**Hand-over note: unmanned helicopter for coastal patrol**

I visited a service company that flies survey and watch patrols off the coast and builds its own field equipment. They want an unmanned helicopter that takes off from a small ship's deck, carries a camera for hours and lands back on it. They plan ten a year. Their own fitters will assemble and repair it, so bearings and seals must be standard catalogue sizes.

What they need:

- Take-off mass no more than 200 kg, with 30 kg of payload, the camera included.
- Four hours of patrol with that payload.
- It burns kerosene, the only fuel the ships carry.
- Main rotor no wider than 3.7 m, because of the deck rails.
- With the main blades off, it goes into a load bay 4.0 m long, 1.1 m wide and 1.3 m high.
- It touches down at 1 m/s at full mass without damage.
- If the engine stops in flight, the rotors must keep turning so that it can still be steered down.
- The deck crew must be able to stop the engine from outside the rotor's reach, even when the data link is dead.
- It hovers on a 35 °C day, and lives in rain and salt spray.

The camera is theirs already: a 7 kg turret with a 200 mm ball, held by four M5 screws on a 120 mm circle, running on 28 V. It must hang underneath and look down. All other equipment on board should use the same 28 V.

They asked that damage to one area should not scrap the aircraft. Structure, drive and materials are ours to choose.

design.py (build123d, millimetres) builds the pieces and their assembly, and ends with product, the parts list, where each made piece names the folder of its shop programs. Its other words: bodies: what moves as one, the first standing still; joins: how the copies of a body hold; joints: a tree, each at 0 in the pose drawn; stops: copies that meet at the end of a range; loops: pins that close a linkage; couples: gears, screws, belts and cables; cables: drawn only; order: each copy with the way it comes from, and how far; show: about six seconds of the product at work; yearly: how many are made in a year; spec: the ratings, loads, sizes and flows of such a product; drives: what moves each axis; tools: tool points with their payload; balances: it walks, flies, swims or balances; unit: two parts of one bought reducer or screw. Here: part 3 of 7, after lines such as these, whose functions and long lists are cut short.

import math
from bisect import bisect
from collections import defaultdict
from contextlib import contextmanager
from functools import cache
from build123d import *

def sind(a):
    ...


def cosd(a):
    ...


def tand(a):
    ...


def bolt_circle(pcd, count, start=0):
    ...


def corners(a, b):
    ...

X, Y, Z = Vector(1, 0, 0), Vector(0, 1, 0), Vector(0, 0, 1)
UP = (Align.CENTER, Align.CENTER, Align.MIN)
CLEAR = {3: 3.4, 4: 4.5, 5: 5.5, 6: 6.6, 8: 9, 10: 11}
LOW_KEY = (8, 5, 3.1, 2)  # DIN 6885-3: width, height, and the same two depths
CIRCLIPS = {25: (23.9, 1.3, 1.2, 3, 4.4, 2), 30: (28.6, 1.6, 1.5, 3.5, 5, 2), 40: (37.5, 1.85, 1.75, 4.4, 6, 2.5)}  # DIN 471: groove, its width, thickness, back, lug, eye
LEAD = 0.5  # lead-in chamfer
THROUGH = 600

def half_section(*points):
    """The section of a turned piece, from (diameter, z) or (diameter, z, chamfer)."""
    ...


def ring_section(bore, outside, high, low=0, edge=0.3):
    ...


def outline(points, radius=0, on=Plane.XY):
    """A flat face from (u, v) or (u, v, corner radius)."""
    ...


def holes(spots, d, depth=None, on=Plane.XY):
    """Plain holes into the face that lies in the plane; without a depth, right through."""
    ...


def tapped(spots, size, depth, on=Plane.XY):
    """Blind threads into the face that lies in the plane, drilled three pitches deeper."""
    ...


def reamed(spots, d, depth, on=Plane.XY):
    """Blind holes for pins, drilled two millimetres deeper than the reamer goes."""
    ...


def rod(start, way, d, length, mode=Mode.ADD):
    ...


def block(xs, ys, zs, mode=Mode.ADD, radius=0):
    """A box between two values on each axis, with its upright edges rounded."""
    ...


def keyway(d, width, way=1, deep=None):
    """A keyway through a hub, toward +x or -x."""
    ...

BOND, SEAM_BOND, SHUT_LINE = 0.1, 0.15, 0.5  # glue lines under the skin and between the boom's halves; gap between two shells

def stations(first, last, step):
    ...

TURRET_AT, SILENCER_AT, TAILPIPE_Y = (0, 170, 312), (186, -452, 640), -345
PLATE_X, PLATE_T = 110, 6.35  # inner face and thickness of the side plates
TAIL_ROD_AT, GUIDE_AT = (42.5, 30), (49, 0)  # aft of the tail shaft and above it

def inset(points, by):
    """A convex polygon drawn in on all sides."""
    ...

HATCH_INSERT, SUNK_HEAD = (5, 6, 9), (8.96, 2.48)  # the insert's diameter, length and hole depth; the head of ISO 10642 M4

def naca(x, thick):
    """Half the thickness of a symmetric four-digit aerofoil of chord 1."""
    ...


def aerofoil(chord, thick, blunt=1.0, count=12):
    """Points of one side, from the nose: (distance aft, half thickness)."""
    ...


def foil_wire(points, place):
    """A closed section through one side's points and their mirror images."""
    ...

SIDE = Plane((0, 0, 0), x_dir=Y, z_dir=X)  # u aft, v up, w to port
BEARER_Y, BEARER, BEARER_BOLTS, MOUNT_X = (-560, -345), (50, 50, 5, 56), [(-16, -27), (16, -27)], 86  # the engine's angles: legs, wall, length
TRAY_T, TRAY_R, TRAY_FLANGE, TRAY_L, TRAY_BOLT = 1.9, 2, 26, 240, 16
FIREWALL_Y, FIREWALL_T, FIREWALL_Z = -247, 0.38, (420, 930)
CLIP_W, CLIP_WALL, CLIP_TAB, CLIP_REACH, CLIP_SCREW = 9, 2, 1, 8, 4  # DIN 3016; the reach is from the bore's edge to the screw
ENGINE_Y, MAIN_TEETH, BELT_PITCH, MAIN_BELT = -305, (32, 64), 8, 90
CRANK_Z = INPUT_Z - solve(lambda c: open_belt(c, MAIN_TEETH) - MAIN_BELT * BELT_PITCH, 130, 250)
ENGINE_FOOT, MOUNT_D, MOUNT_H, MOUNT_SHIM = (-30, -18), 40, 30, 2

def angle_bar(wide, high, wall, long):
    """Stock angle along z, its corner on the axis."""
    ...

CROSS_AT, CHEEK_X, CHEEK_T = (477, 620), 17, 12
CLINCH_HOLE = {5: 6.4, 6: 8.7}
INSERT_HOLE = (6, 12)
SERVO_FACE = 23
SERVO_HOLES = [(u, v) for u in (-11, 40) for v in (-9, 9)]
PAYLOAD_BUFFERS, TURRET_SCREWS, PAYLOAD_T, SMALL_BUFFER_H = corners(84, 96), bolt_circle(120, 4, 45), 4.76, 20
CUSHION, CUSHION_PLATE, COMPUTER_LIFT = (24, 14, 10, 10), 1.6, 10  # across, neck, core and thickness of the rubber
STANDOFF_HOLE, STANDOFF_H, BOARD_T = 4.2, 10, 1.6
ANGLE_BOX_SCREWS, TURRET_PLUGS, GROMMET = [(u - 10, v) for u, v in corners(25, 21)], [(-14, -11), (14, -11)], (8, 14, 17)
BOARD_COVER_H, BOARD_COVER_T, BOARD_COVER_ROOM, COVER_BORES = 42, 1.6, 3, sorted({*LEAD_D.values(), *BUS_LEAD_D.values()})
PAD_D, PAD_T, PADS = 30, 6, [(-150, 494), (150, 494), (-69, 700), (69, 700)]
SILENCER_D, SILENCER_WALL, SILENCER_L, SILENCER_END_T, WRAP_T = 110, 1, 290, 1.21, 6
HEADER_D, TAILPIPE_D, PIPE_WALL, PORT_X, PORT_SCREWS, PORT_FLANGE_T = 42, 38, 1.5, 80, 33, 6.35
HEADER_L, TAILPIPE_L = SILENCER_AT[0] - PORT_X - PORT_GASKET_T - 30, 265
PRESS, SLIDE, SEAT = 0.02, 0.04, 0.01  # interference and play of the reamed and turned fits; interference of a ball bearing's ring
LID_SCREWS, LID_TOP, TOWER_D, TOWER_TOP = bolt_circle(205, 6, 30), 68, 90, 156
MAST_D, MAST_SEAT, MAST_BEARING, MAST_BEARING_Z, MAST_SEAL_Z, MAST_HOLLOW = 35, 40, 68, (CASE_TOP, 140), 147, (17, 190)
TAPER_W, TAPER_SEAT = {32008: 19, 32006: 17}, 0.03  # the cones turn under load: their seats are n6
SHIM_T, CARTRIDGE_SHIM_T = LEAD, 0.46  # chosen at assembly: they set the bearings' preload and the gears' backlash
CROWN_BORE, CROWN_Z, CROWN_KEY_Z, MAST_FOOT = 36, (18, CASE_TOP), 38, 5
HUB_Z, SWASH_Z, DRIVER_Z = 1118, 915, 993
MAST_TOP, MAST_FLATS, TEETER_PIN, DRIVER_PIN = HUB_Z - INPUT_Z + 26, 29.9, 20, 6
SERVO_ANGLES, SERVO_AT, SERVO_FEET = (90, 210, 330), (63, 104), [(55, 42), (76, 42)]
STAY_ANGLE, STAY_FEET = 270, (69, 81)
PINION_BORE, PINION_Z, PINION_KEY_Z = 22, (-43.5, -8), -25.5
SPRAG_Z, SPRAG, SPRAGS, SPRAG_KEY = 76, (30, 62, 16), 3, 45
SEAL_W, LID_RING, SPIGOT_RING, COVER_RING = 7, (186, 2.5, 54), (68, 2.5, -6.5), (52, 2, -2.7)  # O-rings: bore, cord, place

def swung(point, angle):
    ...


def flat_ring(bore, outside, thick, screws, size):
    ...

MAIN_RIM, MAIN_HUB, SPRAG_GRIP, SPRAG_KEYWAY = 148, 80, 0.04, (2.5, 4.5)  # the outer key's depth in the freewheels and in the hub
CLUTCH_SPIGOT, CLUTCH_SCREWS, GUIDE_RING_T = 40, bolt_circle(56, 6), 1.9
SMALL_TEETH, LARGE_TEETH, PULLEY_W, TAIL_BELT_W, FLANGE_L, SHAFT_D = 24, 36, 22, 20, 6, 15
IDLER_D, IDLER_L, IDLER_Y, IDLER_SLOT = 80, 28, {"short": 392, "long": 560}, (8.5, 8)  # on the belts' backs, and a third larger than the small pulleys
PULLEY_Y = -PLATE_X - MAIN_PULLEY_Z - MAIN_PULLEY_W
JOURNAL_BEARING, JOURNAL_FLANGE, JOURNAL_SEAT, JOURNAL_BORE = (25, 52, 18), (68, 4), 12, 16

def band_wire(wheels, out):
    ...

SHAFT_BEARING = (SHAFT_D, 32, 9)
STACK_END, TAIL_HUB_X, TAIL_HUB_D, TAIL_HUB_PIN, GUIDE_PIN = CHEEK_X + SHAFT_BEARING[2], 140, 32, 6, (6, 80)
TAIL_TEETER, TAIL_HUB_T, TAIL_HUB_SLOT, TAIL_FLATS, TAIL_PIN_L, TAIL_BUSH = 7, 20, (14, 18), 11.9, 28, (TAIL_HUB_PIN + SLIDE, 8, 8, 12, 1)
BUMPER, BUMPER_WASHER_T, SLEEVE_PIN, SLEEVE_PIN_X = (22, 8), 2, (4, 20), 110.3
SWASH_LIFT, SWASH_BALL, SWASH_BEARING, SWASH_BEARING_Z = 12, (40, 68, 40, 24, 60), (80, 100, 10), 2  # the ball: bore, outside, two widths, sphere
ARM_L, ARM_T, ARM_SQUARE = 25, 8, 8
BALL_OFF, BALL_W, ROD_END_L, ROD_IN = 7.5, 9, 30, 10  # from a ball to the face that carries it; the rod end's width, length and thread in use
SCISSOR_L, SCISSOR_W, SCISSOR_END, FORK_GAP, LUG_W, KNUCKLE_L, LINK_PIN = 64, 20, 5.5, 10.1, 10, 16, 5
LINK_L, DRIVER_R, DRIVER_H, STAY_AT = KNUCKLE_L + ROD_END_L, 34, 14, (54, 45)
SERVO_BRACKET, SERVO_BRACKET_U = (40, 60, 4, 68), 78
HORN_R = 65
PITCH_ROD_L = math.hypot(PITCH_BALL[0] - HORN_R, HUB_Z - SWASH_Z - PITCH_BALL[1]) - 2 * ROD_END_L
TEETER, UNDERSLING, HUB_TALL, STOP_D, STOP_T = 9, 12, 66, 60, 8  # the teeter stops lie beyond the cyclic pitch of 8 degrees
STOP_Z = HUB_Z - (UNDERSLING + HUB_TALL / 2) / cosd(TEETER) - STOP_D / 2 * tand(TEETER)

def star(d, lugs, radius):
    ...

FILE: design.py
def make_servo_bracket():
    u, z = SERVO_AT[0] - SERVO_BRACKET_U, SERVO_AT[1] - LID_TOP
    with BuildPart() as part:
        angle_bar(*SERVO_BRACKET)
        holes([(z, u)], 14, on=SIDE)
        holes([(z + b, u + a) for a, b in SERVO_HOLES], CLEAR[4], on=SIDE)
        holes([(v - SERVO_FACE + SERVO_BRACKET[2], r - SERVO_BRACKET_U) for r, v in SERVO_FEET], CLEAR[5], on=Plane.XZ)
    return part.part


def make_servo_arm():
    with BuildPart() as part:
        extrude(Face(band_wire([(0, 0, 9), (ARM_L, 0, 6.5)], 0)), ARM_T, dir=Z)
        block((-ARM_SQUARE / 2, ARM_SQUARE / 2), (-ARM_SQUARE / 2, ARM_SQUARE / 2), (0, ARM_T), Mode.SUBTRACT)
        holes([(ARM_L, 0)], 6)  # M6
    return part.part


def make_scissor_arm():
    ends = [(0, 0), (SCISSOR_L, 0)]
    with BuildPart() as part:
        extrude(Face(band_wire([(*p, SCISSOR_END) for p in ends], 0)), SCISSOR_W / 2, both=True)
        for x, _ in ends:
            extrude(outline([(x + u, v) for u, v in corners(12.5, FORK_GAP / 2)], 2.5, Plane.XZ), SCISSOR_END, both=True, mode=Mode.SUBTRACT)
        holes(ends, LINK_PIN - PRESS)
    return part.part


KNUCKLE_THREAD = (KNUCKLE_L + 2, KNUCKLE_L + ROD_IN)


def make_knuckle():
    with BuildPart() as part:
        revolve(half_section((0, -6), (12, -6, 1), (12, KNUCKLE_L, LEAD), (4.6, KNUCKLE_L), (4.6, KNUCKLE_THREAD[0]), (6, KNUCKLE_THREAD[0]), (6, KNUCKLE_THREAD[1], 0.8), (0, KNUCKLE_THREAD[1])), Axis.Z)
        block((-LUG_W / 2, LUG_W / 2), (-7, 7), (-6, KNUCKLE_THREAD[1]), Mode.INTERSECT)
        holes([(0, 0)], LINK_PIN + SLIDE - 0.01, on=SIDE)
    return part.part


def make_driver_collar():
    with BuildPart() as part:
        extrude(star(48, [outline([(-LUG_W / 2, 0), (LUG_W / 2, 0), (LUG_W / 2, DRIVER_R + SCISSOR_END), (-LUG_W / 2, DRIVER_R + SCISSOR_END)])], 3.5), DRIVER_H / 2, both=True)
        holes([(0, 0)], MAST_D + SLIDE)
        holes([(0, 0)], DRIVER_PIN - PRESS, on=SIDE)
        holes([(DRIVER_R, 0)], LINK_PIN + SLIDE - 0.01, on=SIDE)
    return part.part


def make_stay_post():
    (r, z), e, toe = STAY_AT, SCISSOR_END, STAY_FEET[1] + 7
    with BuildPart() as part:
        extrude(outline([(r - e, 0), (toe, 0), (toe, 8, 1), (r + e, 8, 4), (r + e, z + e, e - 0.5), (r - e, z + e, e - 0.5)]), LUG_W / 2, both=True)
        holes([STAY_AT], LINK_PIN + SLIDE - 0.01)
        holes([(u, 0) for u in STAY_FEET], CLEAR[5], on=Plane.XZ)
    return part.part


PITCH_ROD_THREAD = 17


def make_pitch_rod():
    """A turnbuckle, left-handed at its upper end: turning it sets the blades' track, 1.8 degrees a turn."""
    end = PITCH_ROD_L / 2 + ROD_IN
    neck = end - PITCH_ROD_THREAD
    half = [(0, end), (6, end, 0.8), (6, neck), (4.6, neck), (4.6, neck - 2), (6, neck - 2), (9, neck - 6)]
    with BuildPart() as part:
        revolve(half_section(*half, *[(p[0], -p[1], *p[2:]) for p in half[::-1]]), Axis.Z)
        holes([(0, 0)], 3, on=SIDE)  # for a tommy bar
    return part.part


def make_stop_sleeve():
    top = STOP_Z - STOP_T - DRIVER_Z - DRIVER_H / 2
    with BuildPart() as part:
        revolve(half_section((MAST_D + 0.1, 0, LEAD), (42, 0, LEAD), (42, top - 13), (STOP_D, top - 4), (STOP_D, top), (MAST_D + 0.1, top)), Axis.Z)
    return part.part


def make_teeter_stop():
    return flat_ring(MAST_D + 0.3, STOP_D, STOP_T, [], 0)


# ---------------------------------------------------------------- head and blades
# Along z from the mast, x toward the leading edge, y up. At 1050 rpm a blade and its grip pull with 36 kN.
# The rotor is stiff in its plane: the first lag mode lies at 1.3 to 1.4 times its speed, so it needs no dampers.
AZIMUTH, BLADE_PITCH = 6.5, 8
PRECONE = 1.5  # the spindles point along the loaded blades, which cone 1.7 degrees in a hover
HUB_D, HUB_END_D, HUB_WAIST, HUB_L, HUB_W, HUB_SLOT = 92, 70, 24, 63, 76, (33, 54)
# Bore, outside, length, flange and its thickness. The bushes carry the torque 52 mm apart: 12 MPa in a hover, 17 at full power
TEETER_BUSH, TEETER_PIN_L = (TEETER_PIN + SLIDE, 23, 21.5, 30, 1.5), 75
SPINDLE_D, SPINDLE_COLLAR, SPINDLE_SEAT, SPINDLE_PIN, SPINDLE_PIN_R = 36, 49.5, HUB_L - 1.5, 12, 46
SPINDLE_BORE = SPINDLE_SEAT - 20
GRIP_D, GRIP_NECK, FORK_D, CAP_R, CAP_SCREWS = 76, 70, 64, (70, 99), bolt_circle(65, 6, 30)

ROOT_BEARING, THRUST_BEARING, TIP_BEARING, ROOT_BEARING_R, TIP_BEARING_R = (35, 50, 20), (30, 52, 16), (25, 38, 20), 72, 136
# The castle nut is tightened on the spindle's shoulder, not on the bearing, and a pin through its slots locks it
SPINDLE_NUT, SPINDLE_NUT_R, NUT_ROOM = (27, 1.5, 45, 14, 4), CAP_R[1] + THRUST_BEARING[2], (54, 130)  # thread, pitch, across, high, pin
NUT_SLOTS, NUT_PIN_L = 12, {4: 40, 2.5: 16}
FORK_R, GRIP_END, CHEEKS, BLADE_BOLTS = 166, 242, 34, (190, 226)
STRAP_SECTION, STRAP_R, STRAP_SHOULDER = (60, 13), (173, 450), 246
HORN_BALL, HORN_T, HORN_SEAT, HORN_PAD, HORN_SCREWS = swung((HORN_R, UNDERSLING), -BLADE_PITCH), 24, 33, 12.5, (142.8, 153.2)
# Two dowels take the horn's shear: diameter, length and depth in the grip. Its tip is thinner, to clear the leaning rod end: thickness and where it ends
HORN_PIN, HORN_PINS, HORN_TIP = (6, 20, 8), (134, 162), (16, 24)
CHORD, BLADE_THICK, BLADE_R, ROTOR_R, TIP_CAP_L = 150, 0.13, 365, 1650, 16
CUFF_R, SPAR_END, SPAR_W, SPAR_LAP = 256, ROTOR_R - TIP_CAP_L, 68, 6
TONGUE = (CHORD / 4 - 64, CHORD / 4 - 22)  # the strap's end inside the spar
# Four fitted bolts hold the blade on its strap by themselves, at 150 MPa on the spar's walls; epoxy is injected round the tongue to stop fretting
ROOT_BOLTS, ROOT_BOLT, TONGUE_GAP = [(sum(TONGUE) / 2, r) for r in range(280, 416, 45)], 8, (0.4, 0.2)
FITTED = {10: (50, 35), 8: (32, 20.5), 5: (28, 18.5)}  # length and plain shank of the fitted bolts; the shank ends in the nut's washer
POCKETS, POCKET_R, POCKET_WALL, POCKET_WEBS = 3, 540, 1.1, (92, 116, 140)
POCKET_L = (SPAR_END - POCKET_R) / POCKETS
HUB_ARMS = [Rot(0, a, 0) * Rot(-PRECONE, 0, 0) * Pos(0, -UNDERSLING, 0) for a in (0, 180)]  # from the teeter pin


def hub_barrel():
    half = [(0, HUB_L), (HUB_END_D - 4, HUB_L), (HUB_END_D, HUB_L - 2), (HUB_D, HUB_WAIST)]
    return half_section(*[(d, -z) for d, z in half], *half[::-1])


def make_hub():
    with BuildPart() as part:
        revolve(hub_barrel(), Axis.Z)
        block((-HUB_W / 2, HUB_W / 2), (-HUB_TALL / 2, HUB_TALL / 2), (-HUB_L, HUB_L), Mode.INTERSECT)
        extrude(outline(corners(HUB_SLOT[0] / 2, HUB_SLOT[1] / 2), 6, Plane.XZ), HUB_TALL, both=True, mode=Mode.SUBTRACT)
        holes([(UNDERSLING, 0)], TEETER_BUSH[1], on=SIDE)
        for arm in HUB_ARMS:
            at = Pos(0, UNDERSLING, 0) * arm
            holes([(0, 0)], SPINDLE_D, SPINDLE_BORE, Plane(at).offset(SPINDLE_SEAT))
            holes([(0, 0)], SPINDLE_COLLAR + 0.5, 5, Plane(at).offset(SPINDLE_SEAT + 5))
            holes([(0, SPINDLE_PIN_R)], SPINDLE_PIN - PRESS, on=Plane(at * Plane.XZ.location))
    return part.part


def nut_seat(nut, seat, shoulder, end):
    """The corners of a spindle from the shoulder for its nut to the end of the thread."""
    d, pitch = nut[:2]
    return [(seat, shoulder), (d - 1.5 * pitch, shoulder), (d - 1.5 * pitch, shoulder + 1.6 * pitch), (d, shoulder + 1.6 * pitch), (d, end, LEAD)]


def nut_pin_z(nut):
    return nut[3] - nut[4] / 2 - 0.5


def castle_nut(nut):
    d, pitch, across, high, pin = nut
    with BuildPart() as part:
        revolve(half_section((d + 0.4, 0), (across, 0, LEAD), (across, high, LEAD), (d, high), (d, 2 * pitch), (d + 0.4, 2 * pitch)), Axis.Z)
        with Locations((0, 0, high - pin - 1)):
            with PolarLocations(0, nut_slots(nut) // 2, angular_range=180):
                Box(2 * across, pin + 0.2, high, align=UP, mode=Mode.SUBTRACT)
    return part.part


def nut_slots(nut):
    return NUT_SLOTS if nut[0] > 20 else NUT_SLOTS // 2


def make_spindle():
    """Its collar closes the grip's mouth as a gap seal."""
    d, first, tip = SPINDLE_D - PRESS, HUB_SLOT[1] / 2 + 2, TIP_BEARING_R + TIP_BEARING[2]
    root, step = ROOT_BEARING[0] + PRESS, ROOT_BEARING_R + ROOT_BEARING[2]
    with BuildPart() as part:
        revolve(half_section((0, first), (d, first, 1), (d, SPINDLE_SEAT), (SPINDLE_COLLAR, SPINDLE_SEAT), (SPINDLE_COLLAR, ROOT_BEARING_R - 0.5), (40, ROOT_BEARING_R - 0.5), (40, ROOT_BEARING_R), (root, ROOT_BEARING_R), (root, step),
                             (THRUST_BEARING[0] - PRESS, CAP_R[1] - 1), *nut_seat(SPINDLE_NUT, THRUST_BEARING[0] - PRESS, SPINDLE_NUT_R, TIP_BEARING_R), (TIP_BEARING[0] - PRESS, TIP_BEARING_R), (TIP_BEARING[0] - PRESS, tip, 1), (0, tip)), Axis.Z)
        holes([(0, SPINDLE_PIN_R)], SPINDLE_PIN - PRESS, on=Plane.XZ)
        holes([(0, SPINDLE_NUT_R + nut_pin_z(SPINDLE_NUT))], SPINDLE_NUT[4] - PRESS, on=SIDE)
    return part.part


def make_spindle_nut():
    return castle_nut(SPINDLE_NUT)


def make_grip_cap():
    first, last = CAP_R
    seat, bore, spigot = ROOT_BEARING_R + ROOT_BEARING[2], ROOT_BEARING[1] - PRESS, 58 - SLIDE
    with BuildPart() as part:
        revolve(half_section((bore, first, LEAD), (GRIP_D, first, 0.8), (GRIP_D, last, LEAD), (spigot, last), (spigot, last + 3, LEAD), (THRUST_BEARING[1] + 0.1, last + 3), (THRUST_BEARING[1] + 0.1, last),
                             (36, last), (36, seat + 0.2), (44, seat + 0.2), (44, seat), (bore, seat)), Axis.Z)
        holes(CAP_SCREWS, CLEAR[6])
    return part.part


def fork(gap, root, cheeks, flats, end):
    extrude(outline([(-gap / 2, root, gap / 2), (gap / 2, root, gap / 2), (gap / 2, end + 1), (-gap / 2, end + 1)], on=SIDE), GRIP_D, both=True, mode=Mode.SUBTRACT)
    for s in (1, -1):
        block((-GRIP_D, GRIP_D), (s * cheeks / 2, s * GRIP_D), (flats, end), Mode.SUBTRACT)


GREASE_R = 126


def grip_section():
    first, floor, (room, deep) = CAP_R[1], TIP_BEARING_R + TIP_BEARING[2] + 1, NUT_ROOM
    return half_section((58, first, LEAD), (GRIP_D, first, LEAD), (GRIP_D, 117), (GRIP_NECK, 121), (GRIP_NECK, FORK_R + 5), (FORK_D, FORK_R + 11), (FORK_D, GRIP_END, 3), (0, GRIP_END), (0, floor), (34, floor), (34, floor - 1),
                        (TIP_BEARING[1] - PRESS, floor - 1), (TIP_BEARING[1] - PRESS, deep, 1), (room - 6, deep), (room - 6, deep - 13), (room, deep - 13), (room, first + 3.5), (58, first + 3.5))


def make_grip():
    with BuildPart() as part:
        revolve(grip_section(), Axis.Z)
        fork(STRAP_SECTION[1] + 0.1, FORK_R, CHEEKS, FORK_R + 5, GRIP_END)
        block((HORN_SEAT, GRIP_D), (-GRIP_D, GRIP_D), (HORN_PINS[0] - 12, GRIP_END), Mode.SUBTRACT)
        holes([(0, r) for r in BLADE_BOLTS], 10, on=Plane.XZ)
        tapped([(HORN_BALL[1], r) for r in HORN_SCREWS], 6, 9, SIDE.offset(HORN_SEAT))
        reamed([(HORN_BALL[1], r) for r in HORN_PINS], HORN_PIN[0] - PRESS, HORN_PIN[2], SIDE.offset(HORN_SEAT))
        tapped(CAP_SCREWS, 6, 13, -Plane.XY.offset(CAP_R[1]))
        rod((-GRIP_D / 2, 0, GREASE_R), X, 6, 18, Mode.SUBTRACT)  # M6, for the grease nipple
    return part.part


def make_horn():
    c, pad, last = HORN_BALL[0], HORN_SEAT + HORN_PAD, HORN_PINS[1] + 8
    tip, end = HORN_TIP
    with BuildPart() as part:
        extrude(outline([(HORN_SEAT, last), (pad, last, 2), (pad, 136, 4), (c + 7, 104, 20), (c + 7, BALL_OFF, 2), (c - 7, BALL_OFF, 2), (c - 7, 84, 20), (40, 112, 6), (40, 121, 4), (HORN_SEAT, 125)]), HORN_T / 2, both=True)
        for low in (tip / 2, -HORN_T):
            block((c - 8, c + 8), (0, end), (low, low + HORN_T - tip / 2), Mode.SUBTRACT)
        holes([(r, 0) for r in HORN_SCREWS], CLEAR[6], on=SIDE)
        holes([(r, 0) for r in HORN_PINS], HORN_PIN[0] + SEAT, on=SIDE)
        tapped([(c, 0)], 6, 12, Plane.XZ.offset(-BALL_OFF))
    return part.part


def make_blade_strap():
    (wide, thick), (first, last), (aft, fore) = STRAP_SECTION, STRAP_R, TONGUE
    plan = [(-wide / 2, first, 4), (wide / 2, first, 4), (wide / 2, STRAP_SHOULDER - 6, 3), (fore, STRAP_SHOULDER + 3, 12), (fore, last, 6), (aft, last, 6), (aft, STRAP_SHOULDER + 3, 12), (-wide / 2, STRAP_SHOULDER - 6, 3)]
    with BuildPart() as part:
        extrude(outline(plan, on=Plane.XZ), thick / 2, both=True)
        holes([(0, r) for r in BLADE_BOLTS], 10, on=Plane.XZ)
        holes(ROOT_BOLTS, ROOT_BOLT, on=Plane.XZ)
    return part.part


def blade_wire(r, chord=CHORD, thick=BLADE_THICK, nose=CHORD / 4):
    return foil_wire(aerofoil(chord, thick * chord), lambda u, v: Vector(nose - u, v, r))


SPAR_CELL = [(sum(TONGUE) / 2 + u, v) for u, v in corners((TONGUE[1] - TONGUE[0]) / 2 + TONGUE_GAP[0], STRAP_SECTION[1] / 2 + TONGUE_GAP[1])]


class Foil:
    """A blade's section: a nose spar, and a light pocket that laps over a rebate in its back"""

    def __init__(self, chord, thick, nose, spar, lap, wall, webs, blunt=1.0):
        self.chord, self.thick, self.nose, self.spar, self.lap, self.wall, self.webs, self.blunt = chord, thick, nose, spar, lap, wall, webs, blunt

    def side(self, steps, under=0):
        """Points of the upper side, at distances aft of the nose."""
        return [(self.nose - u, naca(u / self.chord, self.thick) * self.chord + u / self.chord * self.blunt / 2 - under) for u in steps]

    def spar_sides(self, count=10):
        step = self.spar - self.lap
        return self.side([step * (1 - cosd(90 * k / count)) for k in range(count + 1)]), self.side([step, self.spar], self.wall + BOND)

    def spar_wire(self, z):
        curve, rebate = self.spar_sides()
        nose = max(foil_wire(curve, lambda x, y: Vector(x, y, z)).edges(), key=lambda edge: edge.length)
        back = [curve[-1], *rebate]
        return Wire([*[nose.trim(k / 4, (k + 1) / 4) for k in range(4)], *Wire.make_polygon([(x, y, z) for x, y in back] + [(x, -y, z) for x, y in back[::-1]], close=False).edges()])

    def pocket_wire(self, z, share=1):
        """share: of its full width behind the spar."""
        front, back = self.spar - self.lap + BOND, self.nose - self.spar - BOND
        lip, tail = self.side([front, self.spar + BOND]), [(back + (x - back) * share, y) for x, y in self.side(stations(self.spar + BOND, self.chord, self.chord / 10))]
        upper, lower = [[Vector(x, s * y, z) for x, y in tail] for s in (1, -1)]
        mouth = [*lip[::-1], *[(x, y - self.wall) for x, y in lip]]
        mouth = Wire.make_polygon([(x, -y, z) for x, y in mouth] + [(x, y, z) for x, y in mouth[::-1]], close=False)
        return Wire([Edge.make_spline(upper), Edge.make_line(upper[-1], lower[-1]), Edge.make_spline(lower), *mouth.edges()])

    def pocket_section(self):
        cells = [self.side(stations(first + self.wall, last, 8), self.wall) for first, last in zip((self.spar + BOND, *self.webs), self.webs)]
        return Face(self.pocket_wire(0), [Wire.make_polygon([(x, y, 0) for x, y in side] + [(x, -y, 0) for x, y in side[::-1]]) for side in cells])


BLADE = Foil(CHORD, BLADE_THICK, CHORD / 4, SPAR_W, SPAR_LAP, POCKET_WALL, POCKET_WEBS)  # its centre of gravity lies at 27 % of the chord


def make_blade_spar():
    with BuildPart() as part:
        extrude(Face(BLADE.spar_wire(CUFF_R), [Wire.make_polygon([(*p, CUFF_R) for p in SPAR_CELL])]), SPAR_END - CUFF_R, dir=Z, clean=False)
        holes(ROOT_BOLTS, ROOT_BOLT, on=Plane.XZ)
    return part.part


def make_blade_pocket():
    with BuildPart() as part:
        extrude(BLADE.pocket_section(), POCKET_L - 2 * BOND, dir=Z)
    return part.part


def make_blade_cuff():
    with BuildPart() as part:
        add(Solid.make_loft([BLADE.pocket_wire(r, share) for r, share in ((CUFF_R, 0.12), (CUFF_R + 30, 0.3), (BLADE_R - 30, 0.8), (BLADE_R, 1))]))
    return part.part


def make_root_pocket():
    with BuildPart() as part:
        extrude(BLADE.pocket_section(), POCKET_R - BLADE_R - 2 * BOND, dir=Z)
    return part.part


def make_blade_tip():
    rows = [(ROTOR_R - TIP_CAP_L * (1 - sind(a)), CHORD * (0.62 + 0.38 * cosd(a)), BLADE_THICK * (0.2 + 0.8 * cosd(a)), CHORD / 4 - 16 * (1 - cosd(a))) for a in (0, 25, 50, 72)]
    with BuildPart() as part:
        add(Solid.make_loft([blade_wire(*row) for row in rows]))
        extrude(outline(inset(SPAR_CELL, 0.2), 1, Plane.XY.offset(rows[0][0])), 25, dir=-Z)
    return part.part


# ---------------------------------------------------------------- tail rotor
TAIL_R, TAIL_CHORD, TAIL_T, TAIL_PITCH, TAIL_ROOT, TAIL_POCKET_R, TAIL_MITRE = 365, 56, 6, 5, 82, 122, 30
TAIL_CAP_R, TAIL_FLANGE_D, TAIL_FLANGE_T, TAIL_HORN, TAIL_CAP_PCD, TAIL_BOLTS, TAIL_CHEEKS = (20, 34), 48, 6, 30, 40, (94, 111), 18
TAIL_ROOT_BEARING, TAIL_THRUST, TAIL_TIP_BEARING, TAIL_BEARING_R = (12, 21, 5), (12, 26, 9), (8, 16, 5), (21, 32, 61)
TAIL_HUB_L, TAIL_GRIP_D, TAIL_SPIGOT, TAIL_FORK_R = 18.5, 32, 30, 70
TAIL_NUT, TAIL_NUT_R = (10, 1, 20, 9, 2.5), TAIL_BEARING_R[1] + TAIL_THRUST[2]
TAIL_THREAD_END, TAIL_GRIP_END = TAIL_NUT_R + TAIL_NUT[3] + 1, TAIL_BOLTS[1] + 9
SLIDER_X, SLIDER_T, SLIDER_BEARING, SLIDER_SCREWS, SLEEVE_END, PITCH_PLATE_T = 72, 10, (20, 32, 7), bolt_circle(39, 3, 90), 120, 12
SLIDER_SEAT, SLIDER_RETAINER_T = SLIDER_X + SLIDER_T - SLIDER_BEARING[2], 1.9
LINK_X, TAIL_BALL_R = TAIL_HUB_X - LINK_L, TAIL_CAP_R[0] - BALL_OFF  # the balls lie off the teeter pin's axis: a delta-three of 23 degrees holds the flapping small
LINK_SOCKET_D, LINK_EYE, SLEEVE_SLOT = 16, 20, SLEEVE_PIN[0] + 0.1
LINK_LIP = (14, 1)  # bore and thickness: on the shaft's side of each bearing, it holds the spinning link


def tail_hub_section():
    (root, _, tip), d = TAIL_BEARING_R, TAIL_ROOT_BEARING[0]
    end, journal = tip + TAIL_TIP_BEARING[2], TAIL_TIP_BEARING[0] - PRESS
    half = [(TAIL_HUB_D, TAIL_HUB_L, 2), (d + 2.5, TAIL_HUB_L), (d + 2.5, root), (d, root), *nut_seat(TAIL_NUT, d, TAIL_NUT_R, TAIL_THREAD_END), (8.5, TAIL_THREAD_END), (8.5, tip), (journal, tip), (journal, end, 0.3), (0, end)]
    return half_section(*half, *[(p[0], -p[1], *p[2:]) for p in half[::-1]])


def make_tail_hub():
    with BuildPart() as part:
        revolve(tail_hub_section(), Axis.Z)
        block((-TAIL_HUB_D, TAIL_HUB_D), (-TAIL_HUB_T / 2, TAIL_HUB_T / 2), (-TAIL_R, TAIL_R), Mode.INTERSECT)
        extrude(outline(corners(TAIL_HUB_SLOT[0] / 2, TAIL_HUB_SLOT[1] / 2), 3.5, Plane.XZ), TAIL_HUB_T, both=True, mode=Mode.SUBTRACT)
        holes([(0, 0)], TAIL_BUSH[1], on=SIDE)
        holes([(0, s * (TAIL_NUT_R + nut_pin_z(TAIL_NUT))) for s in (1, -1)], TAIL_NUT[4] - PRESS, on=SIDE)
    return part.part


def make_tail_spindle_nut():
    return castle_nut(TAIL_NUT)


def make_tail_link():
    eyes, wide = [(0, 0), (LINK_L, 0)], ROD_END_EYE[1]
    with BuildPart() as part:
        with BuildSketch(Plane.XY.offset(wide / 2)):
            with Locations(*eyes):
                Circle(LINK_EYE / 2)
            with Locations((LINK_L / 2, 0)):
                Rectangle(LINK_L, 8)
        extrude(amount=-wide - LINK_LIP[1])
        fillet([edge for edge in part.edges().filter_by(Axis.Z) if 0 < edge.center().X < LINK_L and abs(edge.center().Y) > 1], 6)
        holes(eyes, LINK_LIP[0])
        for eye in eyes:
            rod((*eye, -wide / 2), Z, LINK_SOCKET_D - PRESS, wide, Mode.SUBTRACT)
    return part.part


def make_tail_cap():
    first, last = TAIL_CAP_R
    seat, bore = TAIL_BEARING_R[0] + TAIL_ROOT_BEARING[2], TAIL_ROOT_BEARING[1] - SEAT
    with BuildPart() as part:
        extrude(Face(band_wire([(0, 0, TAIL_FLANGE_D / 2), (TAIL_HORN, 0, 6.5)], 0)).moved(Pos(0, 0, first)), last - first, dir=Z)
        revolve(half_section((0, first), (bore, first), (bore, seat), (17, seat), (17, seat + 1), (13, seat + 1), (13, TAIL_BEARING_R[1]), (TAIL_SPIGOT, TAIL_BEARING_R[1]), (TAIL_SPIGOT, last), (0, last)), Axis.Z, mode=Mode.SUBTRACT)
        holes(bolt_circle(TAIL_CAP_PCD, 4, 45 + TAIL_PITCH), 4)  # M4
        holes([(TAIL_HORN, 0)], 6)  # M6
    return part.part


def tail_grip_section():
    face, floor = TAIL_CAP_R[1], TAIL_BEARING_R[2] + TAIL_TIP_BEARING[2] + 1
    room, deep, spigot = TAIL_THRUST[1] + 0.5, TAIL_THREAD_END + 1, TAIL_SPIGOT - SLIDE
    return half_section((room, face - 1.8), (spigot, face - 1.8, 0.3), (spigot, face), (TAIL_FLANGE_D, face, LEAD), (TAIL_FLANGE_D, face + TAIL_FLANGE_T, LEAD), (TAIL_GRIP_D, face + TAIL_FLANGE_T), (TAIL_GRIP_D, TAIL_GRIP_END, 2),
                        (0, TAIL_GRIP_END), (0, floor), (TAIL_TIP_BEARING[1] - SEAT, floor), (TAIL_TIP_BEARING[1] - SEAT, deep, LEAD), (room, deep))


def make_tail_grip():
    with BuildPart() as part:
        revolve(tail_grip_section(), Axis.Z)
        fork(TAIL_T + 0.1, TAIL_FORK_R, TAIL_CHEEKS, TAIL_FORK_R + 4, TAIL_GRIP_END)
        holes([(0, r) for r in TAIL_BOLTS], 5, on=Plane.XZ)
        holes(bolt_circle(TAIL_CAP_PCD, 4, 45), CLEAR[4])
    return part.part


TAIL_BLADE = Foil(TAIL_CHORD, 0.115, 17.5, 26, 4, 0.8, (44,))  # it turns in pitch about its centre of gravity, and pulls with 6 kN


def make_tail_blade():
    with BuildPart() as part:
        extrude(Face(TAIL_BLADE.spar_wire(TAIL_ROOT)), TAIL_R - TAIL_ROOT, dir=Z, clean=False)
        block((-TAIL_CHORD, TAIL_CHORD), (-TAIL_T / 2, TAIL_T / 2), (0, TAIL_R), Mode.INTERSECT)
        holes([(0, r) for r in TAIL_BOLTS], 5, on=Plane.XZ)
    return part.part


def make_tail_pocket():
    with BuildPart() as part:
        extrude(TAIL_BLADE.pocket_section(), TAIL_R - TAIL_POCKET_R, dir=Z)
        split(bisect_by=Plane((TAIL_BLADE.nose - TAIL_BLADE.spar + TAIL_BLADE.lap, 0, 0), z_dir=(tand(TAIL_MITRE), 0, 1)))
    return part.part


def make_slider_ring():
    (u, v), face = GUIDE_AT, TAIL_ROD_AT[0] - BALL_OFF
    with BuildPart() as part:
        extrude(outline([(-24, -24, 23), (12, -24, 23), (u + 8, v - 8, 7), (u + 8, v + 7, 7), (face, 14, 5), (face, TAIL_ROD_AT[1] + 7, 1), (18, TAIL_ROD_AT[1] + 7, 5), (-24, 18, 23)]), SLIDER_T, dir=Z)
        holes([(0, 0)], 27)
        holes([(0, 0)], SLIDER_BEARING[1] - SEAT, SLIDER_BEARING[2], Plane.XY.offset(SLIDER_T))
        holes(SLIDER_SCREWS, 3)  # M3
        holes([GUIDE_AT], GUIDE_PIN[0] + 0.1)
        tapped([(TAIL_ROD_AT[1], SLIDER_T / 2)], 6, 10, SIDE.offset(face))
    return part.part


def make_slider_retainer():
    return flat_ring(27, 47, SLIDER_RETAINER_T, SLIDER_SCREWS, 3)


def make_slider_sleeve():
    d = SLIDER_BEARING[0] + SEAT
    with BuildPart() as part:
        revolve(half_section((SHAFT_D + SLIDE, SLIDER_X - 2, 0.3), (23.5, SLIDER_X - 2, 0.3), (23.5, SLIDER_SEAT), (d, SLIDER_SEAT), (d, SLEEVE_END, LEAD), (SHAFT_D + SLIDE, SLEEVE_END, 0.3)), Axis.Z)
        root = LINK_X + PITCH_PLATE_T / 2 + 0.1
        extrude(outline([(-SLEEVE_SLOT / 2, root, SLEEVE_SLOT / 2), (SLEEVE_SLOT / 2, root, SLEEVE_SLOT / 2), (SLEEVE_SLOT / 2, SLEEVE_END + 1), (-SLEEVE_SLOT / 2, SLEEVE_END + 1)], on=Plane.XZ), d, both=True, mode=Mode.SUBTRACT)  # the shaft's pin drives it
    return part.part


def make_pitch_plate():
    with BuildPart() as part:
        extrude(Pos(0, 0, LINK_X) * star(29, [outline(corners(TAIL_BALL_R - BALL_OFF, TAIL_HORN + 6), 1)], 6), PITCH_PLATE_T / 2, both=True)
        rod((0, 0, SLIDER_X + SLIDER_T), Z, 23.5, LINK_X - SLIDER_X - SLIDER_T)
        holes([(0, 0)], SLIDER_BEARING[0] - PRESS - SEAT)
        holes([(v, LINK_X) for v in (TAIL_HORN, -TAIL_HORN)], 6, on=SIDE)  # M6
    return part.part


# ---------------------------------------------------------------- standard parts
CAP_HEAD = {3: (5.5, 3, 2.5), 4: (7, 4, 3), 5: (8.5, 5, 4), 6: (10, 6, 5), 8: (13, 8, 6), 10: (16, 10, 8)}  # across, high, key
BUTTON_HEAD = {3: (5.7, 1.65, 2), 4: (7.6, 2.2, 2.5), 5: (9.5, 2.75, 3), 6: (10.5, 3.3, 4), 8: (14, 4.4, 5)}
LOCK_NUT, THIN_NUT = {4: (7, 5), 5: (8, 6.2), 6: (10, 7), 8: (13, 9.2), 10: (16, 11.4)}, {6: (10, 3), 8: (13, 4), 12: (18, 6)}  # across flats, high
CLINCH_NUT, LARGE_WASHER = {5: (8.7, 2), 6: (11, 4)}, {4: (4.3, 12, 1), 6: (6.4, 18, 1.6), 10: (10.5, 30, 5)}
WASHER = {5: (5.3, 10, 1), 6: (6.4, 12, 1.6), 8: (8.4, 16, 1.6), 10: (10.5, 20, 2)}
RADIAL_BEARINGS = {6002: SHAFT_BEARING, "NKI35": ROOT_BEARING, "NKI25": TIP_BEARING, 6801: TAIL_ROOT_BEARING, 688: TAIL_TIP_BEARING, 6804: SLIDER_BEARING, 61816: SWASH_BEARING, 2205: JOURNAL_BEARING}
TAPER_BEARINGS = {32008: (40, 68, 14.5, 56.5, 13.9), 32006: (30, 55, 13, 44.1, 16)}  # bore, outside, cup's width, its small bore, its angle
KEY_HEIGHT = {5: 5, 6: 6, 8: 7, 10: 8}


def hexagon(flats, z, high, mode=Mode.ADD):
    extrude(outline(bolt_circle(flats / cosd(30), 6), on=Plane.XY.offset(z)), high, dir=Z, mode=mode)


def turned(*points):
    with BuildPart() as part:
        revolve(half_section(*points), Axis.Z)
    return part.part


def sleeve(bore, outside, high, edge=0.2):
    with BuildPart() as part:
        revolve(ring_section(bore, outside, high, edge=edge), Axis.Z)
    return part.part


def make_cap_screw(size, length):
    head, high, key = CAP_HEAD[size]
    with BuildPart() as part:
        revolve(half_section((0, -length), (size, -length, 0.1 * size), (size, 0), (head, 0), (head, high, 0.1 * size), (0, high)), Axis.Z)
        hexagon(key, 0.45 * high, high, Mode.SUBTRACT)
    return part.part


def make_button_screw(size, length):
    head, high, key = BUTTON_HEAD[size]
    with BuildPart() as part:
        with BuildSketch(Plane.XZ):
            with BuildLine():
                Polyline((0.65 * key, high), (0, high), (0, -length), (0.4 * size, -length), (size / 2, 0.1 * size - length), (size / 2, 0), (head / 2, 0), (head / 2, 0.15 * high))
                RadiusArc((head / 2, 0.15 * high), (0.65 * key, high), -0.6 * head)
            make_face()
        revolve(axis=Axis.Z)
        hexagon(key, 0.35 * high, high, Mode.SUBTRACT)
    return part.part


def make_hex_bolt(size, length):
    with BuildPart() as part:
        revolve(half_section((0, -length), (size, -length, 0.6), (size, 0), (0, 0)), Axis.Z)
        hexagon(LOCK_NUT[size][0], 0, 0.66 * size)
    return part.part


def make_set_screw(size, length):
    with BuildPart() as part:
        revolve(half_section((0, -length), (size, -length, 0.6), (size, 0), (0, 0)), Axis.Z)
        hexagon(size / 2, -0.65 * size, size, Mode.SUBTRACT)
    return part.part


def make_threaded_rod(size, length):
    return turned((0, -length), (size, -length, 0.6), (size, 0, 0.6), (0, 0))


def make_lock_nut(size):
    flats, high = LOCK_NUT[size]
    with BuildPart() as part:
        hexagon(flats, 0, 0.74 * high)
        revolve(half_section((0, 0), (0.94 * flats, 0), (0.94 * flats, high, 0.07 * flats), (0, high)), Axis.Z)
        holes([(0, 0)], size)
    return part.part


def make_thin_nut(size):
    with BuildPart() as part:
        hexagon(THIN_NUT[size][0], 0, THIN_NUT[size][1])
        holes([(0, 0)], size)
    return part.part


def make_clinch_nut(size):
    body, high = CLINCH_NUT[size]
    return turned((size, -0.9), (CLINCH_HOLE[size], -0.9), (CLINCH_HOLE[size], 0), (body, 0), (body, high), (size, high))


def grommet(bore, hole, rim, wall):
    return turned((bore, -1.5), (rim, -1.5, 0.5), (rim, 0), (hole, 0), (hole, wall), (rim, wall), (rim, wall + 1.5, 0.5), (bore, wall + 1.5))


def make_grommet():
    return grommet(*GROMMET, TRAY_T)


def make_fire_grommet(bore):
    return grommet(bore, bore + 3, bore + 5, FIREWALL_T)


def make_cover_grommet(bore):
    return grommet(bore, bore + 4, bore + 7, BOARD_COVER_T)


def clip_centre(bore):
    return Vector(bore / 2 + CLIP_REACH, 0, bore / 2 + CLIP_WALL)


def make_p_clip(bore):
    """Its two tabs lie on z = 0, round the screw."""
    centre, half = clip_centre(bore), CLIP_W / 2
    with BuildPart() as part:
        extrude(outline([(-half, -half, half - 1), (centre.X, -half), (centre.X, half), (-half, half, half - 1)]), CLIP_TAB, dir=Z)
        block((centre.X - CLIP_WALL, centre.X + CLIP_WALL), (-half, half), (0, CLIP_WALL))
        rod(centre - Y * half, Y, bore + 2 * CLIP_WALL - BOND, CLIP_W)
        rod(centre - Y * half, Y, bore, CLIP_W, Mode.SUBTRACT)
        holes([(0, 0)], CLEAR[CLIP_SCREW])
    return part.part


def make_washer(size):
    return sleeve(*WASHER[size], 0.1)


def make_large_washer(size):
    return sleeve(*LARGE_WASHER[size])


def make_dowel(d, length):
    return turned((0, 0), (d, 0, d / 10), (d, length, d / 10), (0, length))


def make_key(wide, length, high=None):
    with BuildPart() as part:
        with BuildSketch():
            SlotOverall(length, wide)
        extrude(amount=high or KEY_HEIGHT[wide])
        chamfer(part.faces().filter_by(Plane.XY).edges(), 0.5 if wide > 8 else 0.3)
    return part.part


def make_low_key():
    return make_key(LOW_KEY[0], SPRAG_KEY, LOW_KEY[1])


def make_o_ring(bore, cord):
    with BuildPart() as part:
        Torus((bore + cord) / 2, cord / 2)
    return part.part


def make_shaft_seal(bore, outside):
    return turned((bore + 3, 0), (outside, 0, LEAD), (outside, SEAL_W), (outside - 3, SEAL_W), (outside - 3, 2), (bore + 6, 2), (bore + 5, SEAL_W - 1), (bore + 2, SEAL_W - 1), (bore, 5), (bore, 4.5), (bore + 3, 2))


def race_d(bore, outside, share):
    return bore + share * (outside - bore)


def make_inner_ring(code):
    bore, outside, wide = RADIAL_BEARINGS[code]
    return sleeve(bore, race_d(bore, outside, 0.32), wide)


def make_outer_ring(code):
    """With the balls or needles and the seals, which stand back from the faces."""
    bore, outside, wide = RADIAL_BEARINGS[code]
    inside, land = race_d(bore, outside, 0.32) + 0.1, race_d(bore, outside, 0.68)
    return turned((inside, 0.3), (land, 0.3), (land, 0), (outside, 0, 0.3), (outside, wide, 0.3), (land, wide), (land, wide - 0.3), (inside, wide - 0.3))


def make_cup(code):
    _, outside, wide, small, angle = TAPER_BEARINGS[code]
    return turned((small, 0), (outside, 0, 1), (outside, wide), (small + 2 * wide * tand(angle), wide))


def make_cone(code):
    """With its rollers and cage."""
    bore, _, _, small, angle = TAPER_BEARINGS[code]
    wide, rib = TAPER_W[code], TAPER_W[code] - 3.5
    return turned((bore, 0), (bore + 7, 0), (bore + 7, 2), (small + 4 * tand(angle) - 0.1, 2), (small + 2 * rib * tand(angle) - 0.1, rib), (bore + 14, rib), (bore + 14, wide), (bore, wide, 1))


THRUST_BEARINGS = {81206: (*THRUST_BEARING, 32, 0.6, 7.5), 81101: (*TAIL_THRUST, 13, 0.3, 3.5)}  # then the housing washer's bore, corner radius and roller


def thrust_washer(code, inside, across):
    _, _, high, _, corner, roller = THRUST_BEARINGS[code]
    with BuildPart() as part:
        Cylinder(across / 2, (high - roller) / 2, align=UP)
        holes([(0, 0)], inside)
        fillet(part.edges().group_by(Axis.Z)[0], corner)
    return part.part


def make_housing_washer(code):
    return thrust_washer(code, THRUST_BEARINGS[code][3], THRUST_BEARINGS[code][1])


def make_roller_cage(code):
    bore, outside, high, *_, roller = THRUST_BEARINGS[code]
    with BuildPart() as part:
        Cylinder(outside / 2 - 0.2, 0.6 * roller)
        Cylinder(bore / 2 + 0.1, high, mode=Mode.SUBTRACT)
        with PolarLocations((bore + outside) / 4, 10):
            Cylinder(roller / 2, roller, rotation=(0, 90, 0))
    return part.part


def make_shaft_washer(code):
    return thrust_washer(code, THRUST_BEARINGS[code][0], THRUST_BEARINGS[code][1] - 0.2)


def make_swash_ball():
    bore, _, wide, _, sphere = SWASH_BALL
    with BuildPart() as part:
        Sphere(sphere / 2)
        Cylinder(sphere, wide, mode=Mode.INTERSECT)
        holes([(0, 0)], bore)
    return part.part


def make_swash_socket():
    _, outside, _, wide, sphere = SWASH_BALL
    with BuildPart() as part:
        revolve(ring_section(SWASH_BALL[0], outside, wide / 2, -wide / 2, LEAD), Axis.Z)
        Sphere(sphere / 2 + 0.04, mode=Mode.SUBTRACT)
    return part.part


ROD_END_BALL, ROD_END_EYE, ROD_END_THREAD = 12.7, (18, 6.75), 12


def make_rod_end():
    eye, wide = ROD_END_EYE
    with BuildPart() as part:
        rod((0, -wide / 2, 0), Y, eye, wide)
        fillet(part.edges().filter_by(GeomType.CIRCLE), 0.15 * wide)
        rod((0, 0, -ROD_END_L), Z, 10, ROD_END_L - (ROD_END_BALL + eye) / 4)
        hexagon(11, -ROD_END_L, 5)
        rod((0, 0, -ROD_END_L), Z, 6, ROD_END_THREAD, Mode.SUBTRACT)
        for way in (Y, -Y):
            rod(way * 0.45 * wide, way, 0.7 * ROD_END_BALL + 0.3 * eye, 0.1 * wide, Mode.SUBTRACT)
        Sphere(ROD_END_BALL / 2 + 0.03, mode=Mode.SUBTRACT)
    return part.part


def make_rod_ball():
    with BuildPart() as part:
        Sphere(ROD_END_BALL / 2)
        Box(ROD_END_BALL, BALL_W, ROD_END_BALL, mode=Mode.INTERSECT)
        holes([(0, 0)], 6, on=Plane.XZ)
    return part.part


def make_ball_spacer():
    return sleeve(6.1, 8.5, BALL_OFF - BALL_W / 2)


def flanged_bush(bore, outside, long, flange, thick):
    with BuildPart() as part:
        revolve(half_section((bore, thick), (bore, thick - long), (outside - 1.2 * tand(20), thick - long), (outside, thick + 0.6 - long), (outside, 0), (flange, 0), (flange, thick)), Axis.Z)
        fillet(part.edges().group_by(Axis.Z)[-1].sort_by(SortBy.RADIUS)[0], 0.9)
        block((-0.1, 0.1), (-flange, 0), (-long, long), Mode.SUBTRACT)  # the joint of the rolled strip
    return part.part


def make_teeter_bush():
    return flanged_bush(*TEETER_BUSH)


def make_tail_bush():
    return flanged_bush(*TAIL_BUSH)


def make_fitted_bolt(size, length):
    head, high, key = (13, 5, 5) if size == ROOT_BOLT else CAP_HEAD[size]
    shank = FITTED[size][1]
    with BuildPart() as part:
        revolve(half_section((0, -length), (size, -length, 0.1 * size), (size, -shank), (size - PRESS, -shank), (size - PRESS, 0), (head, 0), (head, high, 0.1 * size), (0, high)), Axis.Z)
        hexagon(key, 0.45 * high, high, Mode.SUBTRACT)
    return part.part


def make_link_ball():
    return make_rod_ball()


def make_link_socket():
    with BuildPart() as part:
        rod((0, -ROD_END_EYE[1] / 2, 0), Y, LINK_SOCKET_D, ROD_END_EYE[1])
        chamfer(part.edges().filter_by(GeomType.CIRCLE), 0.3)
        Sphere(ROD_END_BALL / 2 + 0.03, mode=Mode.SUBTRACT)
    return part.part


def make_bumper_washer():
    return sleeve(CLEAR[6], BUMPER[0], BUMPER_WASHER_T)


def make_circlip(d=SWASH_BALL[0]):
    groove, _, thick, back, lug, eye = CIRCLIPS[d]
    inner, gap, wide = groove / 2, 0.14 * d, 2 * eye
    across = (gap + wide) / 2
    with BuildPart() as part:
        with BuildSketch() as flat:
            with Locations((0, 0.2 * back)):
                Circle(inner + 0.8 * back)
            with Locations((-across, -0.6 * inner), (across, -0.6 * inner)):
                Rectangle(wide, inner + lug, align=(Align.CENTER, Align.MAX))
            Circle(inner + lug, mode=Mode.INTERSECT)
            Circle(inner, mode=Mode.SUBTRACT)
            Rectangle(gap, inner + 2 * lug, align=(Align.CENTER, Align.MAX), mode=Mode.SUBTRACT)
            fillet(flat.vertices(), 0.15 * back)
        extrude(amount=thick)
        holes([(s * across, -math.sqrt((inner + lug - eye) ** 2 - across ** 2)) for s in (1, -1)], eye)
    return part.part


SLOTTED_NUT = (52, 11)  # across, high


def make_mast_nut():
    size, (across, high) = MAST_D, SLOTTED_NUT
    with BuildPart() as part:
        revolve(half_section((size, 0), (across - 6, 0), (across, 1.7), (across, 7.5), (across - 5, 7.5), (across - 5, high, 1), (size, high)), Axis.Z)
        with PolarLocations(across / 2, 4):
            Box(4, 5, high, align=UP, mode=Mode.SUBTRACT)
    return part.part


SPRAG_RACE, SPRAG_LAND = 41, 52


def make_sprag_inner_ring():
    with BuildPart() as part:
        revolve(ring_section(SPRAG[0], SPRAG_RACE, SPRAG[2], edge=LEAD), Axis.Z)
        keyway(SPRAG[0], 8, deep=LOW_KEY[3])
    return part.part


def make_sprag():
    """The outer ring, with its sprags and balls."""
    _, outside, wide = SPRAG
    with BuildPart() as part:
        revolve(half_section((SPRAG_RACE + 0.1, 0.3), (SPRAG_LAND, 0.3), (SPRAG_LAND, 0), (outside, 0, LEAD), (outside, wide, LEAD), (SPRAG_LAND, wide), (SPRAG_LAND, wide - 0.3), (SPRAG_RACE + 0.1, wide - 0.3)), Axis.Z)
        block((outside / 2 - SPRAG_KEYWAY[0], outside), (-4, 4), (0, wide), Mode.SUBTRACT)
    return part.part


def make_cheek_spacer():
    return sleeve(6.4, 14, 2 * CHEEK_X)


def make_idler_roller():
    w, rim = IDLER_L - 4, IDLER_D - 6
    return turned((16.1, 0), (36, 0), (36, w / 2 - 1.5), (rim, w / 2 - 1.5), (rim, 0), (IDLER_D, 0, LEAD), (IDLER_D, w, LEAD), (rim, w), (rim, w / 2 + 1.5), (36, w / 2 + 1.5), (36, w), (16.1, w))


def make_idler_sleeve():
    return sleeve(8.1, 16, IDLER_L)


def make_idler_spacer():
    return sleeve(8.4, 16, CHEEK_X - IDLER_L / 2)

def make_hatch_insert():
    d, length, _ = HATCH_INSERT
    return turned((4, 0), (d, 0), (d, -length), (4, -length))


def make_sunk_screw(size, length):
    with BuildPart() as part:
        revolve(half_section((0, 0), (SUNK_HEAD[0], 0), (size, -SUNK_HEAD[1]), (size, -length, 0.1 * size), (0, -length)), Axis.Z)
        hexagon(2.5, -1.5, 1.5, Mode.SUBTRACT)
    return part.part


def make_left_rod_end():
    return make_rod_end()


def make_left_rod_ball():
    return make_rod_ball()


def make_left_jam_nut():
    return make_thin_nut(6)


def make_grease_nipple():
    with BuildPart() as part:
        revolve(half_section((0, -5.5), (6, -5.5, 0.6), (6, 0), (4.8, 0), (4.8, 5.5), (6.5, 7), (6.5, 8), (4, 10), (0, 10)), Axis.Z)
        hexagon(7, 0, 3)
    return part.part


def make_pinion_shim():
    return sleeve(PINION_BORE + 0.1, 30, SHIM_T, 0.05)


def make_mast_shim():
    return sleeve(58, MAST_BEARING - 0.2, SHIM_T, 0.05)


def make_exhaust_wrap():
    """Round the header and the silencer and down the tailpipe, to keep their heat off the shells and the belt."""
    half, outlet = SILENCER_L / 2 + SILENCER_END_T, (0, 0, TAILPIPE_Y - SILENCER_AT[1])
    with BuildPart() as part:
        Cylinder(SILENCER_D / 2 + WRAP_T, 2 * (half + WRAP_T))
        rod(outlet, Y, TAILPIPE_D + 2 * WRAP_T, TAILPIPE_L + 15)
        rod((0, 0, 0), -X, HEADER_D + 2 + 2 * WRAP_T, HEADER_L + 8)
        Cylinder(SILENCER_D / 2, 2 * half, mode=Mode.SUBTRACT)
        stay = SILENCER_AT[2] - CRANK_Z - ENGINE_FOOT[1]
        block((-TAILPIPE_D, -8), (stay - 9, stay + 6), (outlet[2] - TAILPIPE_D, outlet[2] + TAILPIPE_D), Mode.SUBTRACT)
        for hand in HANDS:
            rod((0, 0, hand * half), Z * -hand, SILENCER_D + 2, WRAP_T, Mode.SUBTRACT)  # room for the weld's bead
        rod(outlet, Y, TAILPIPE_D, THROUGH, Mode.SUBTRACT)
        rod((0, 0, 0), -X, HEADER_D + 2, SILENCER_D, Mode.SUBTRACT)
    return part.part


def make_insert():
    return turned((5, 0), (INSERT_HOLE[0], 0), (INSERT_HOLE[0], -8), (5, -8))


def make_standoff():
    return turned((3, 0), (STANDOFF_HOLE, 0), (STANDOFF_HOLE, STANDOFF_H), (3, STANDOFF_H))


def make_tank_pad():
    return turned((0, 0), (PAD_D, 0), (0.84 * PAD_D, -PAD_T), (0, -PAD_T))


def buffer(d, high, depth, size):
    """Rubber between two tapped plates."""
    half = [(0, depth), (size, depth), (size, 0), (d, 0), (d, 0.1 * high), (0.9 * d, 0.2 * high)]
    return half, [(w, high - z) for w, z in half[::-1]]


def make_engine_mount():
    low, high = buffer(MOUNT_D, MOUNT_H, 11, 8)
    return turned(*low, *high)


def make_mount_shim():
    return sleeve(8.4, MOUNT_D, MOUNT_SHIM)


def make_computer_buffer():
    return turned(*buffer(12, COMPUTER_LIFT, 4.5, 4)[0], (10.8, COMPUTER_LIFT - 2), (12, COMPUTER_LIFT - 1), (12, COMPUTER_LIFT), (4, COMPUTER_LIFT), (4, COMPUTER_LIFT + 10, 0.4), (0, COMPUTER_LIFT + 10))


def make_payload_buffer():
    """Its steel core goes on through the tray, and hangs from the cushion there: the rubber is only ever pressed, and nothing can drop."""
    (d, neck, core, thick), tray = CUSHION, SMALL_BUFFER_H + TRAY_T
    return turned(*buffer(d, SMALL_BUFFER_H, 7.5, 6)[0], (0.9 * d, SMALL_BUFFER_H - 3), (d, SMALL_BUFFER_H - 1), (d, SMALL_BUFFER_H), (neck, SMALL_BUFFER_H), (neck, tray), (core, tray), (core, tray + thick), (6, tray + thick), (6, tray + 1), (0, tray + 1))


def make_payload_cushion():
    d, _, core, thick = CUSHION
    return turned((core + 0.2, 0), (d, 0, 1), (d, thick + CUSHION_PLATE, LEAD), (6.4, thick + CUSHION_PLATE), (6.4, thick), (core + 0.2, thick))


def make_drain_plug():
    with BuildPart() as part:
        revolve(half_section((0, -8), (12, -8, 0.8), (12, 0), (17, 0), (17, 3, LEAD), (0, 3)), Axis.Z)
        hexagon(6, -4, 7, Mode.SUBTRACT)
    return part.part


def make_breather():
    with BuildPart() as part:
        revolve(half_section((5, -9), (12, -9, 0.8), (12, 0), (14, 0), (14, 18, 2), (0, 18), (0, 14), (5, 14)), Axis.Z)
        hexagon(17, 0, 6)
        rod((0, 0, 0), Z, 5, 14, Mode.SUBTRACT)
        holes([(0, 11)], 2.5, on=SIDE)
    return part.part


UNION_L = 24


def make_oil_union():
    with BuildPart() as part:
        revolve(half_section((0, -8), (12, -8, 0.8), (12, 0), (10, 0), (10, UNION_L), (0, UNION_L)), Axis.Z)
        hexagon(17, 0, 6)
        holes([(0, 0)], 6)
    return part.part


JET_TAIL, JET_BRANCH, BEARING_JET_L = (0, -28, 14), (0, 22, 24), 20


def make_mesh_jet():
    """A banjo on a hollow screw, with a branch for the mast bearing's hose."""
    with BuildPart() as part:
        revolve(half_section((0, -10), (12, -10, 0.8), (12, 0), (20, 0), (20, 29), (0, 29)), Axis.Z)
        hexagon(17, 29, 5)
        for tail, d in ((JET_TAIL, 10), (JET_BRANCH, 5)):
            for across, mode in ((d, Mode.ADD), (0.7 * d, Mode.SUBTRACT)):
                rod(tail, Y * -tail[1], across, abs(tail[1]), mode)
        rod((0, 0, -10), Z, 2.5, JET_BRANCH[2] + 12, Mode.SUBTRACT)
    return part.part


def make_bearing_jet():
    with BuildPart() as part:
        revolve(half_section((0, -5.5), (8, -5.5, 0.6), (8, 0), (5, 0), (5, BEARING_JET_L), (0, BEARING_JET_L)), Axis.Z)
        hexagon(11, 0, 6)
        holes([(0, 0)], 1.2)
    return part.part


def make_sight_glass():
    with BuildPart() as part:
        revolve(half_section((11, -9), (16, -9, 0.8), (16, 0), (0, 0), (0, -1), (11, -1)), Axis.Z)
        hexagon(22, 0, 7)
        holes([(0, 0)], 12, 3, Plane.XY.offset(7))
    return part.part


PICKUP_Z = (45, 92)


def make_pickup():
    return turned((0, PICKUP_Z[0]), (12, PICKUP_Z[0], LEAD), (12, PICKUP_Z[1] - 8), (9, PICKUP_Z[1] - 8), (8, PICKUP_Z[1]), (0, PICKUP_Z[1]))


# ---------------------------------------------------------------- units as sold
BEVEL_MODULE, BEVEL_TEETH, BEVEL_FACE, BEVEL_SHIFT, BEVEL_PLAY = 4, (15, 45), 26, 0.35, 0.35


def bevel_teeth(teeth, mate, shift, first):
    """Straight teeth about z, their apex on the origin. Gives the rim's corners: heel and toe, at tip and under the root."""
    cone, pitch = BEVEL_MODULE / 2 * math.hypot(teeth, mate), math.atan2(teeth, mate)
    base = math.asin(math.sin(pitch) * cosd(20))
    tip, root = [pitch + math.atan(BEVEL_MODULE * (h + shift) / cone) for h in (1, -1.25)]

    def involute(g):
        return math.acos(math.cos(g) / math.cos(base)) / math.sin(base) - math.acos(math.tan(base) / math.tan(g)) if g > base else 0

    def flank(g, side):
        half = (math.pi / 2 - 2 * shift * tand(20) + BEVEL_PLAY / 2 / BEVEL_MODULE) / teeth + involute(g) - involute(pitch)
        ray = Vector(math.sin(g) * math.cos(half), side * math.sin(g) * math.sin(half), math.cos(g))
        return ray * (cone / ray.dot(Vector(math.sin(pitch), 0, math.cos(pitch))))

    def gap(k):
        foot, top = max(root, base), tip + 0.004
        a, b = [[flank(g, side) * k for g in (root, foot, (foot + top) / 2, top)] for side in (1, -1)]
        peak = (a[3] + b[3]) / 2 + Vector(math.cos(pitch), 0, -math.sin(pitch)) * 2
        lines = [(a[3], peak), (peak, b[3]), (a[0], b[0])] + [(a[0], a[1]), (b[0], b[1])] * (foot > root)
        return Wire([Edge.make_line(*line) for line in lines] + [Edge.make_three_point_arc(*side[1:]) for side in (a, b)])

    cutter = Solid.make_loft([gap(0.66), gap(1.04)], ruled=True)
    rim = [(2 * k * math.sin(g) / math.cos(g - pitch), k * math.cos(g) / math.cos(g - pitch)) for k in (cone, cone - BEVEL_FACE) for g in (tip, root - 0.02)]
    return rim, [Rot(0, 0, first + 360 * k / teeth) * cutter for k in range(teeth)]


def make_crown_wheel():
    (heel, back, toe, front), gaps = bevel_teeth(*BEVEL_TEETH[::-1], -BEVEL_SHIFT, 90)
    low, high, web = *CROWN_Z, PICKUP_Z[0] - 1
    with BuildPart() as part:
        revolve(half_section((CROWN_BORE, low, LEAD), (52, low, LEAD), (52, 32), (front[0] - 4, 32), front, toe, heel, back, (back[0] - 4, web), (47, web), (47, high), (CROWN_BORE, high, LEAD)), Axis.Z)
        add(gaps, mode=Mode.SUBTRACT)
        holes(bolt_circle(104, 6), 16)  # the pickups count these
        for way in (1, -1):
            keyway(CROWN_BORE, 10, way)
    return part.part


def make_pinion():
    (heel, back, toe, front), gaps = bevel_teeth(*BEVEL_TEETH, BEVEL_SHIFT, 180 / BEVEL_TEETH[0])
    low, high = [PLATE_X + z for z in PINION_Z]
    with BuildPart() as part:
        revolve(half_section((PINION_BORE, low), (front[0], low), toe, heel, back, (44, high), (PINION_BORE, high, LEAD)), Axis.Z)
        add(gaps, mode=Mode.SUBTRACT)
        for way in (1, -1):
            keyway(PINION_BORE, 6, way)
    return part.part


CRANK_D, CRANK_END, CRANK_KEY, CLUTCH_D, CLUTCH_HUB = 30, 79, 28, 140, (10, 45)  # along the crank, aft from the engine's face
CLUTCH_FACE, PORT_AT, INTAKE_X, INTAKE_SCREWS = PULLEY_Y - GUIDE_RING_T - ENGINE_Y, (SILENCER_AT[1] - ENGINE_Y, SILENCER_AT[2] - CRANK_Z), -80, 36
ENGINE_FEET = [(s * MOUNT_X, y - ENGINE_Y) for s in (1, -1) for y in BEARER_Y]
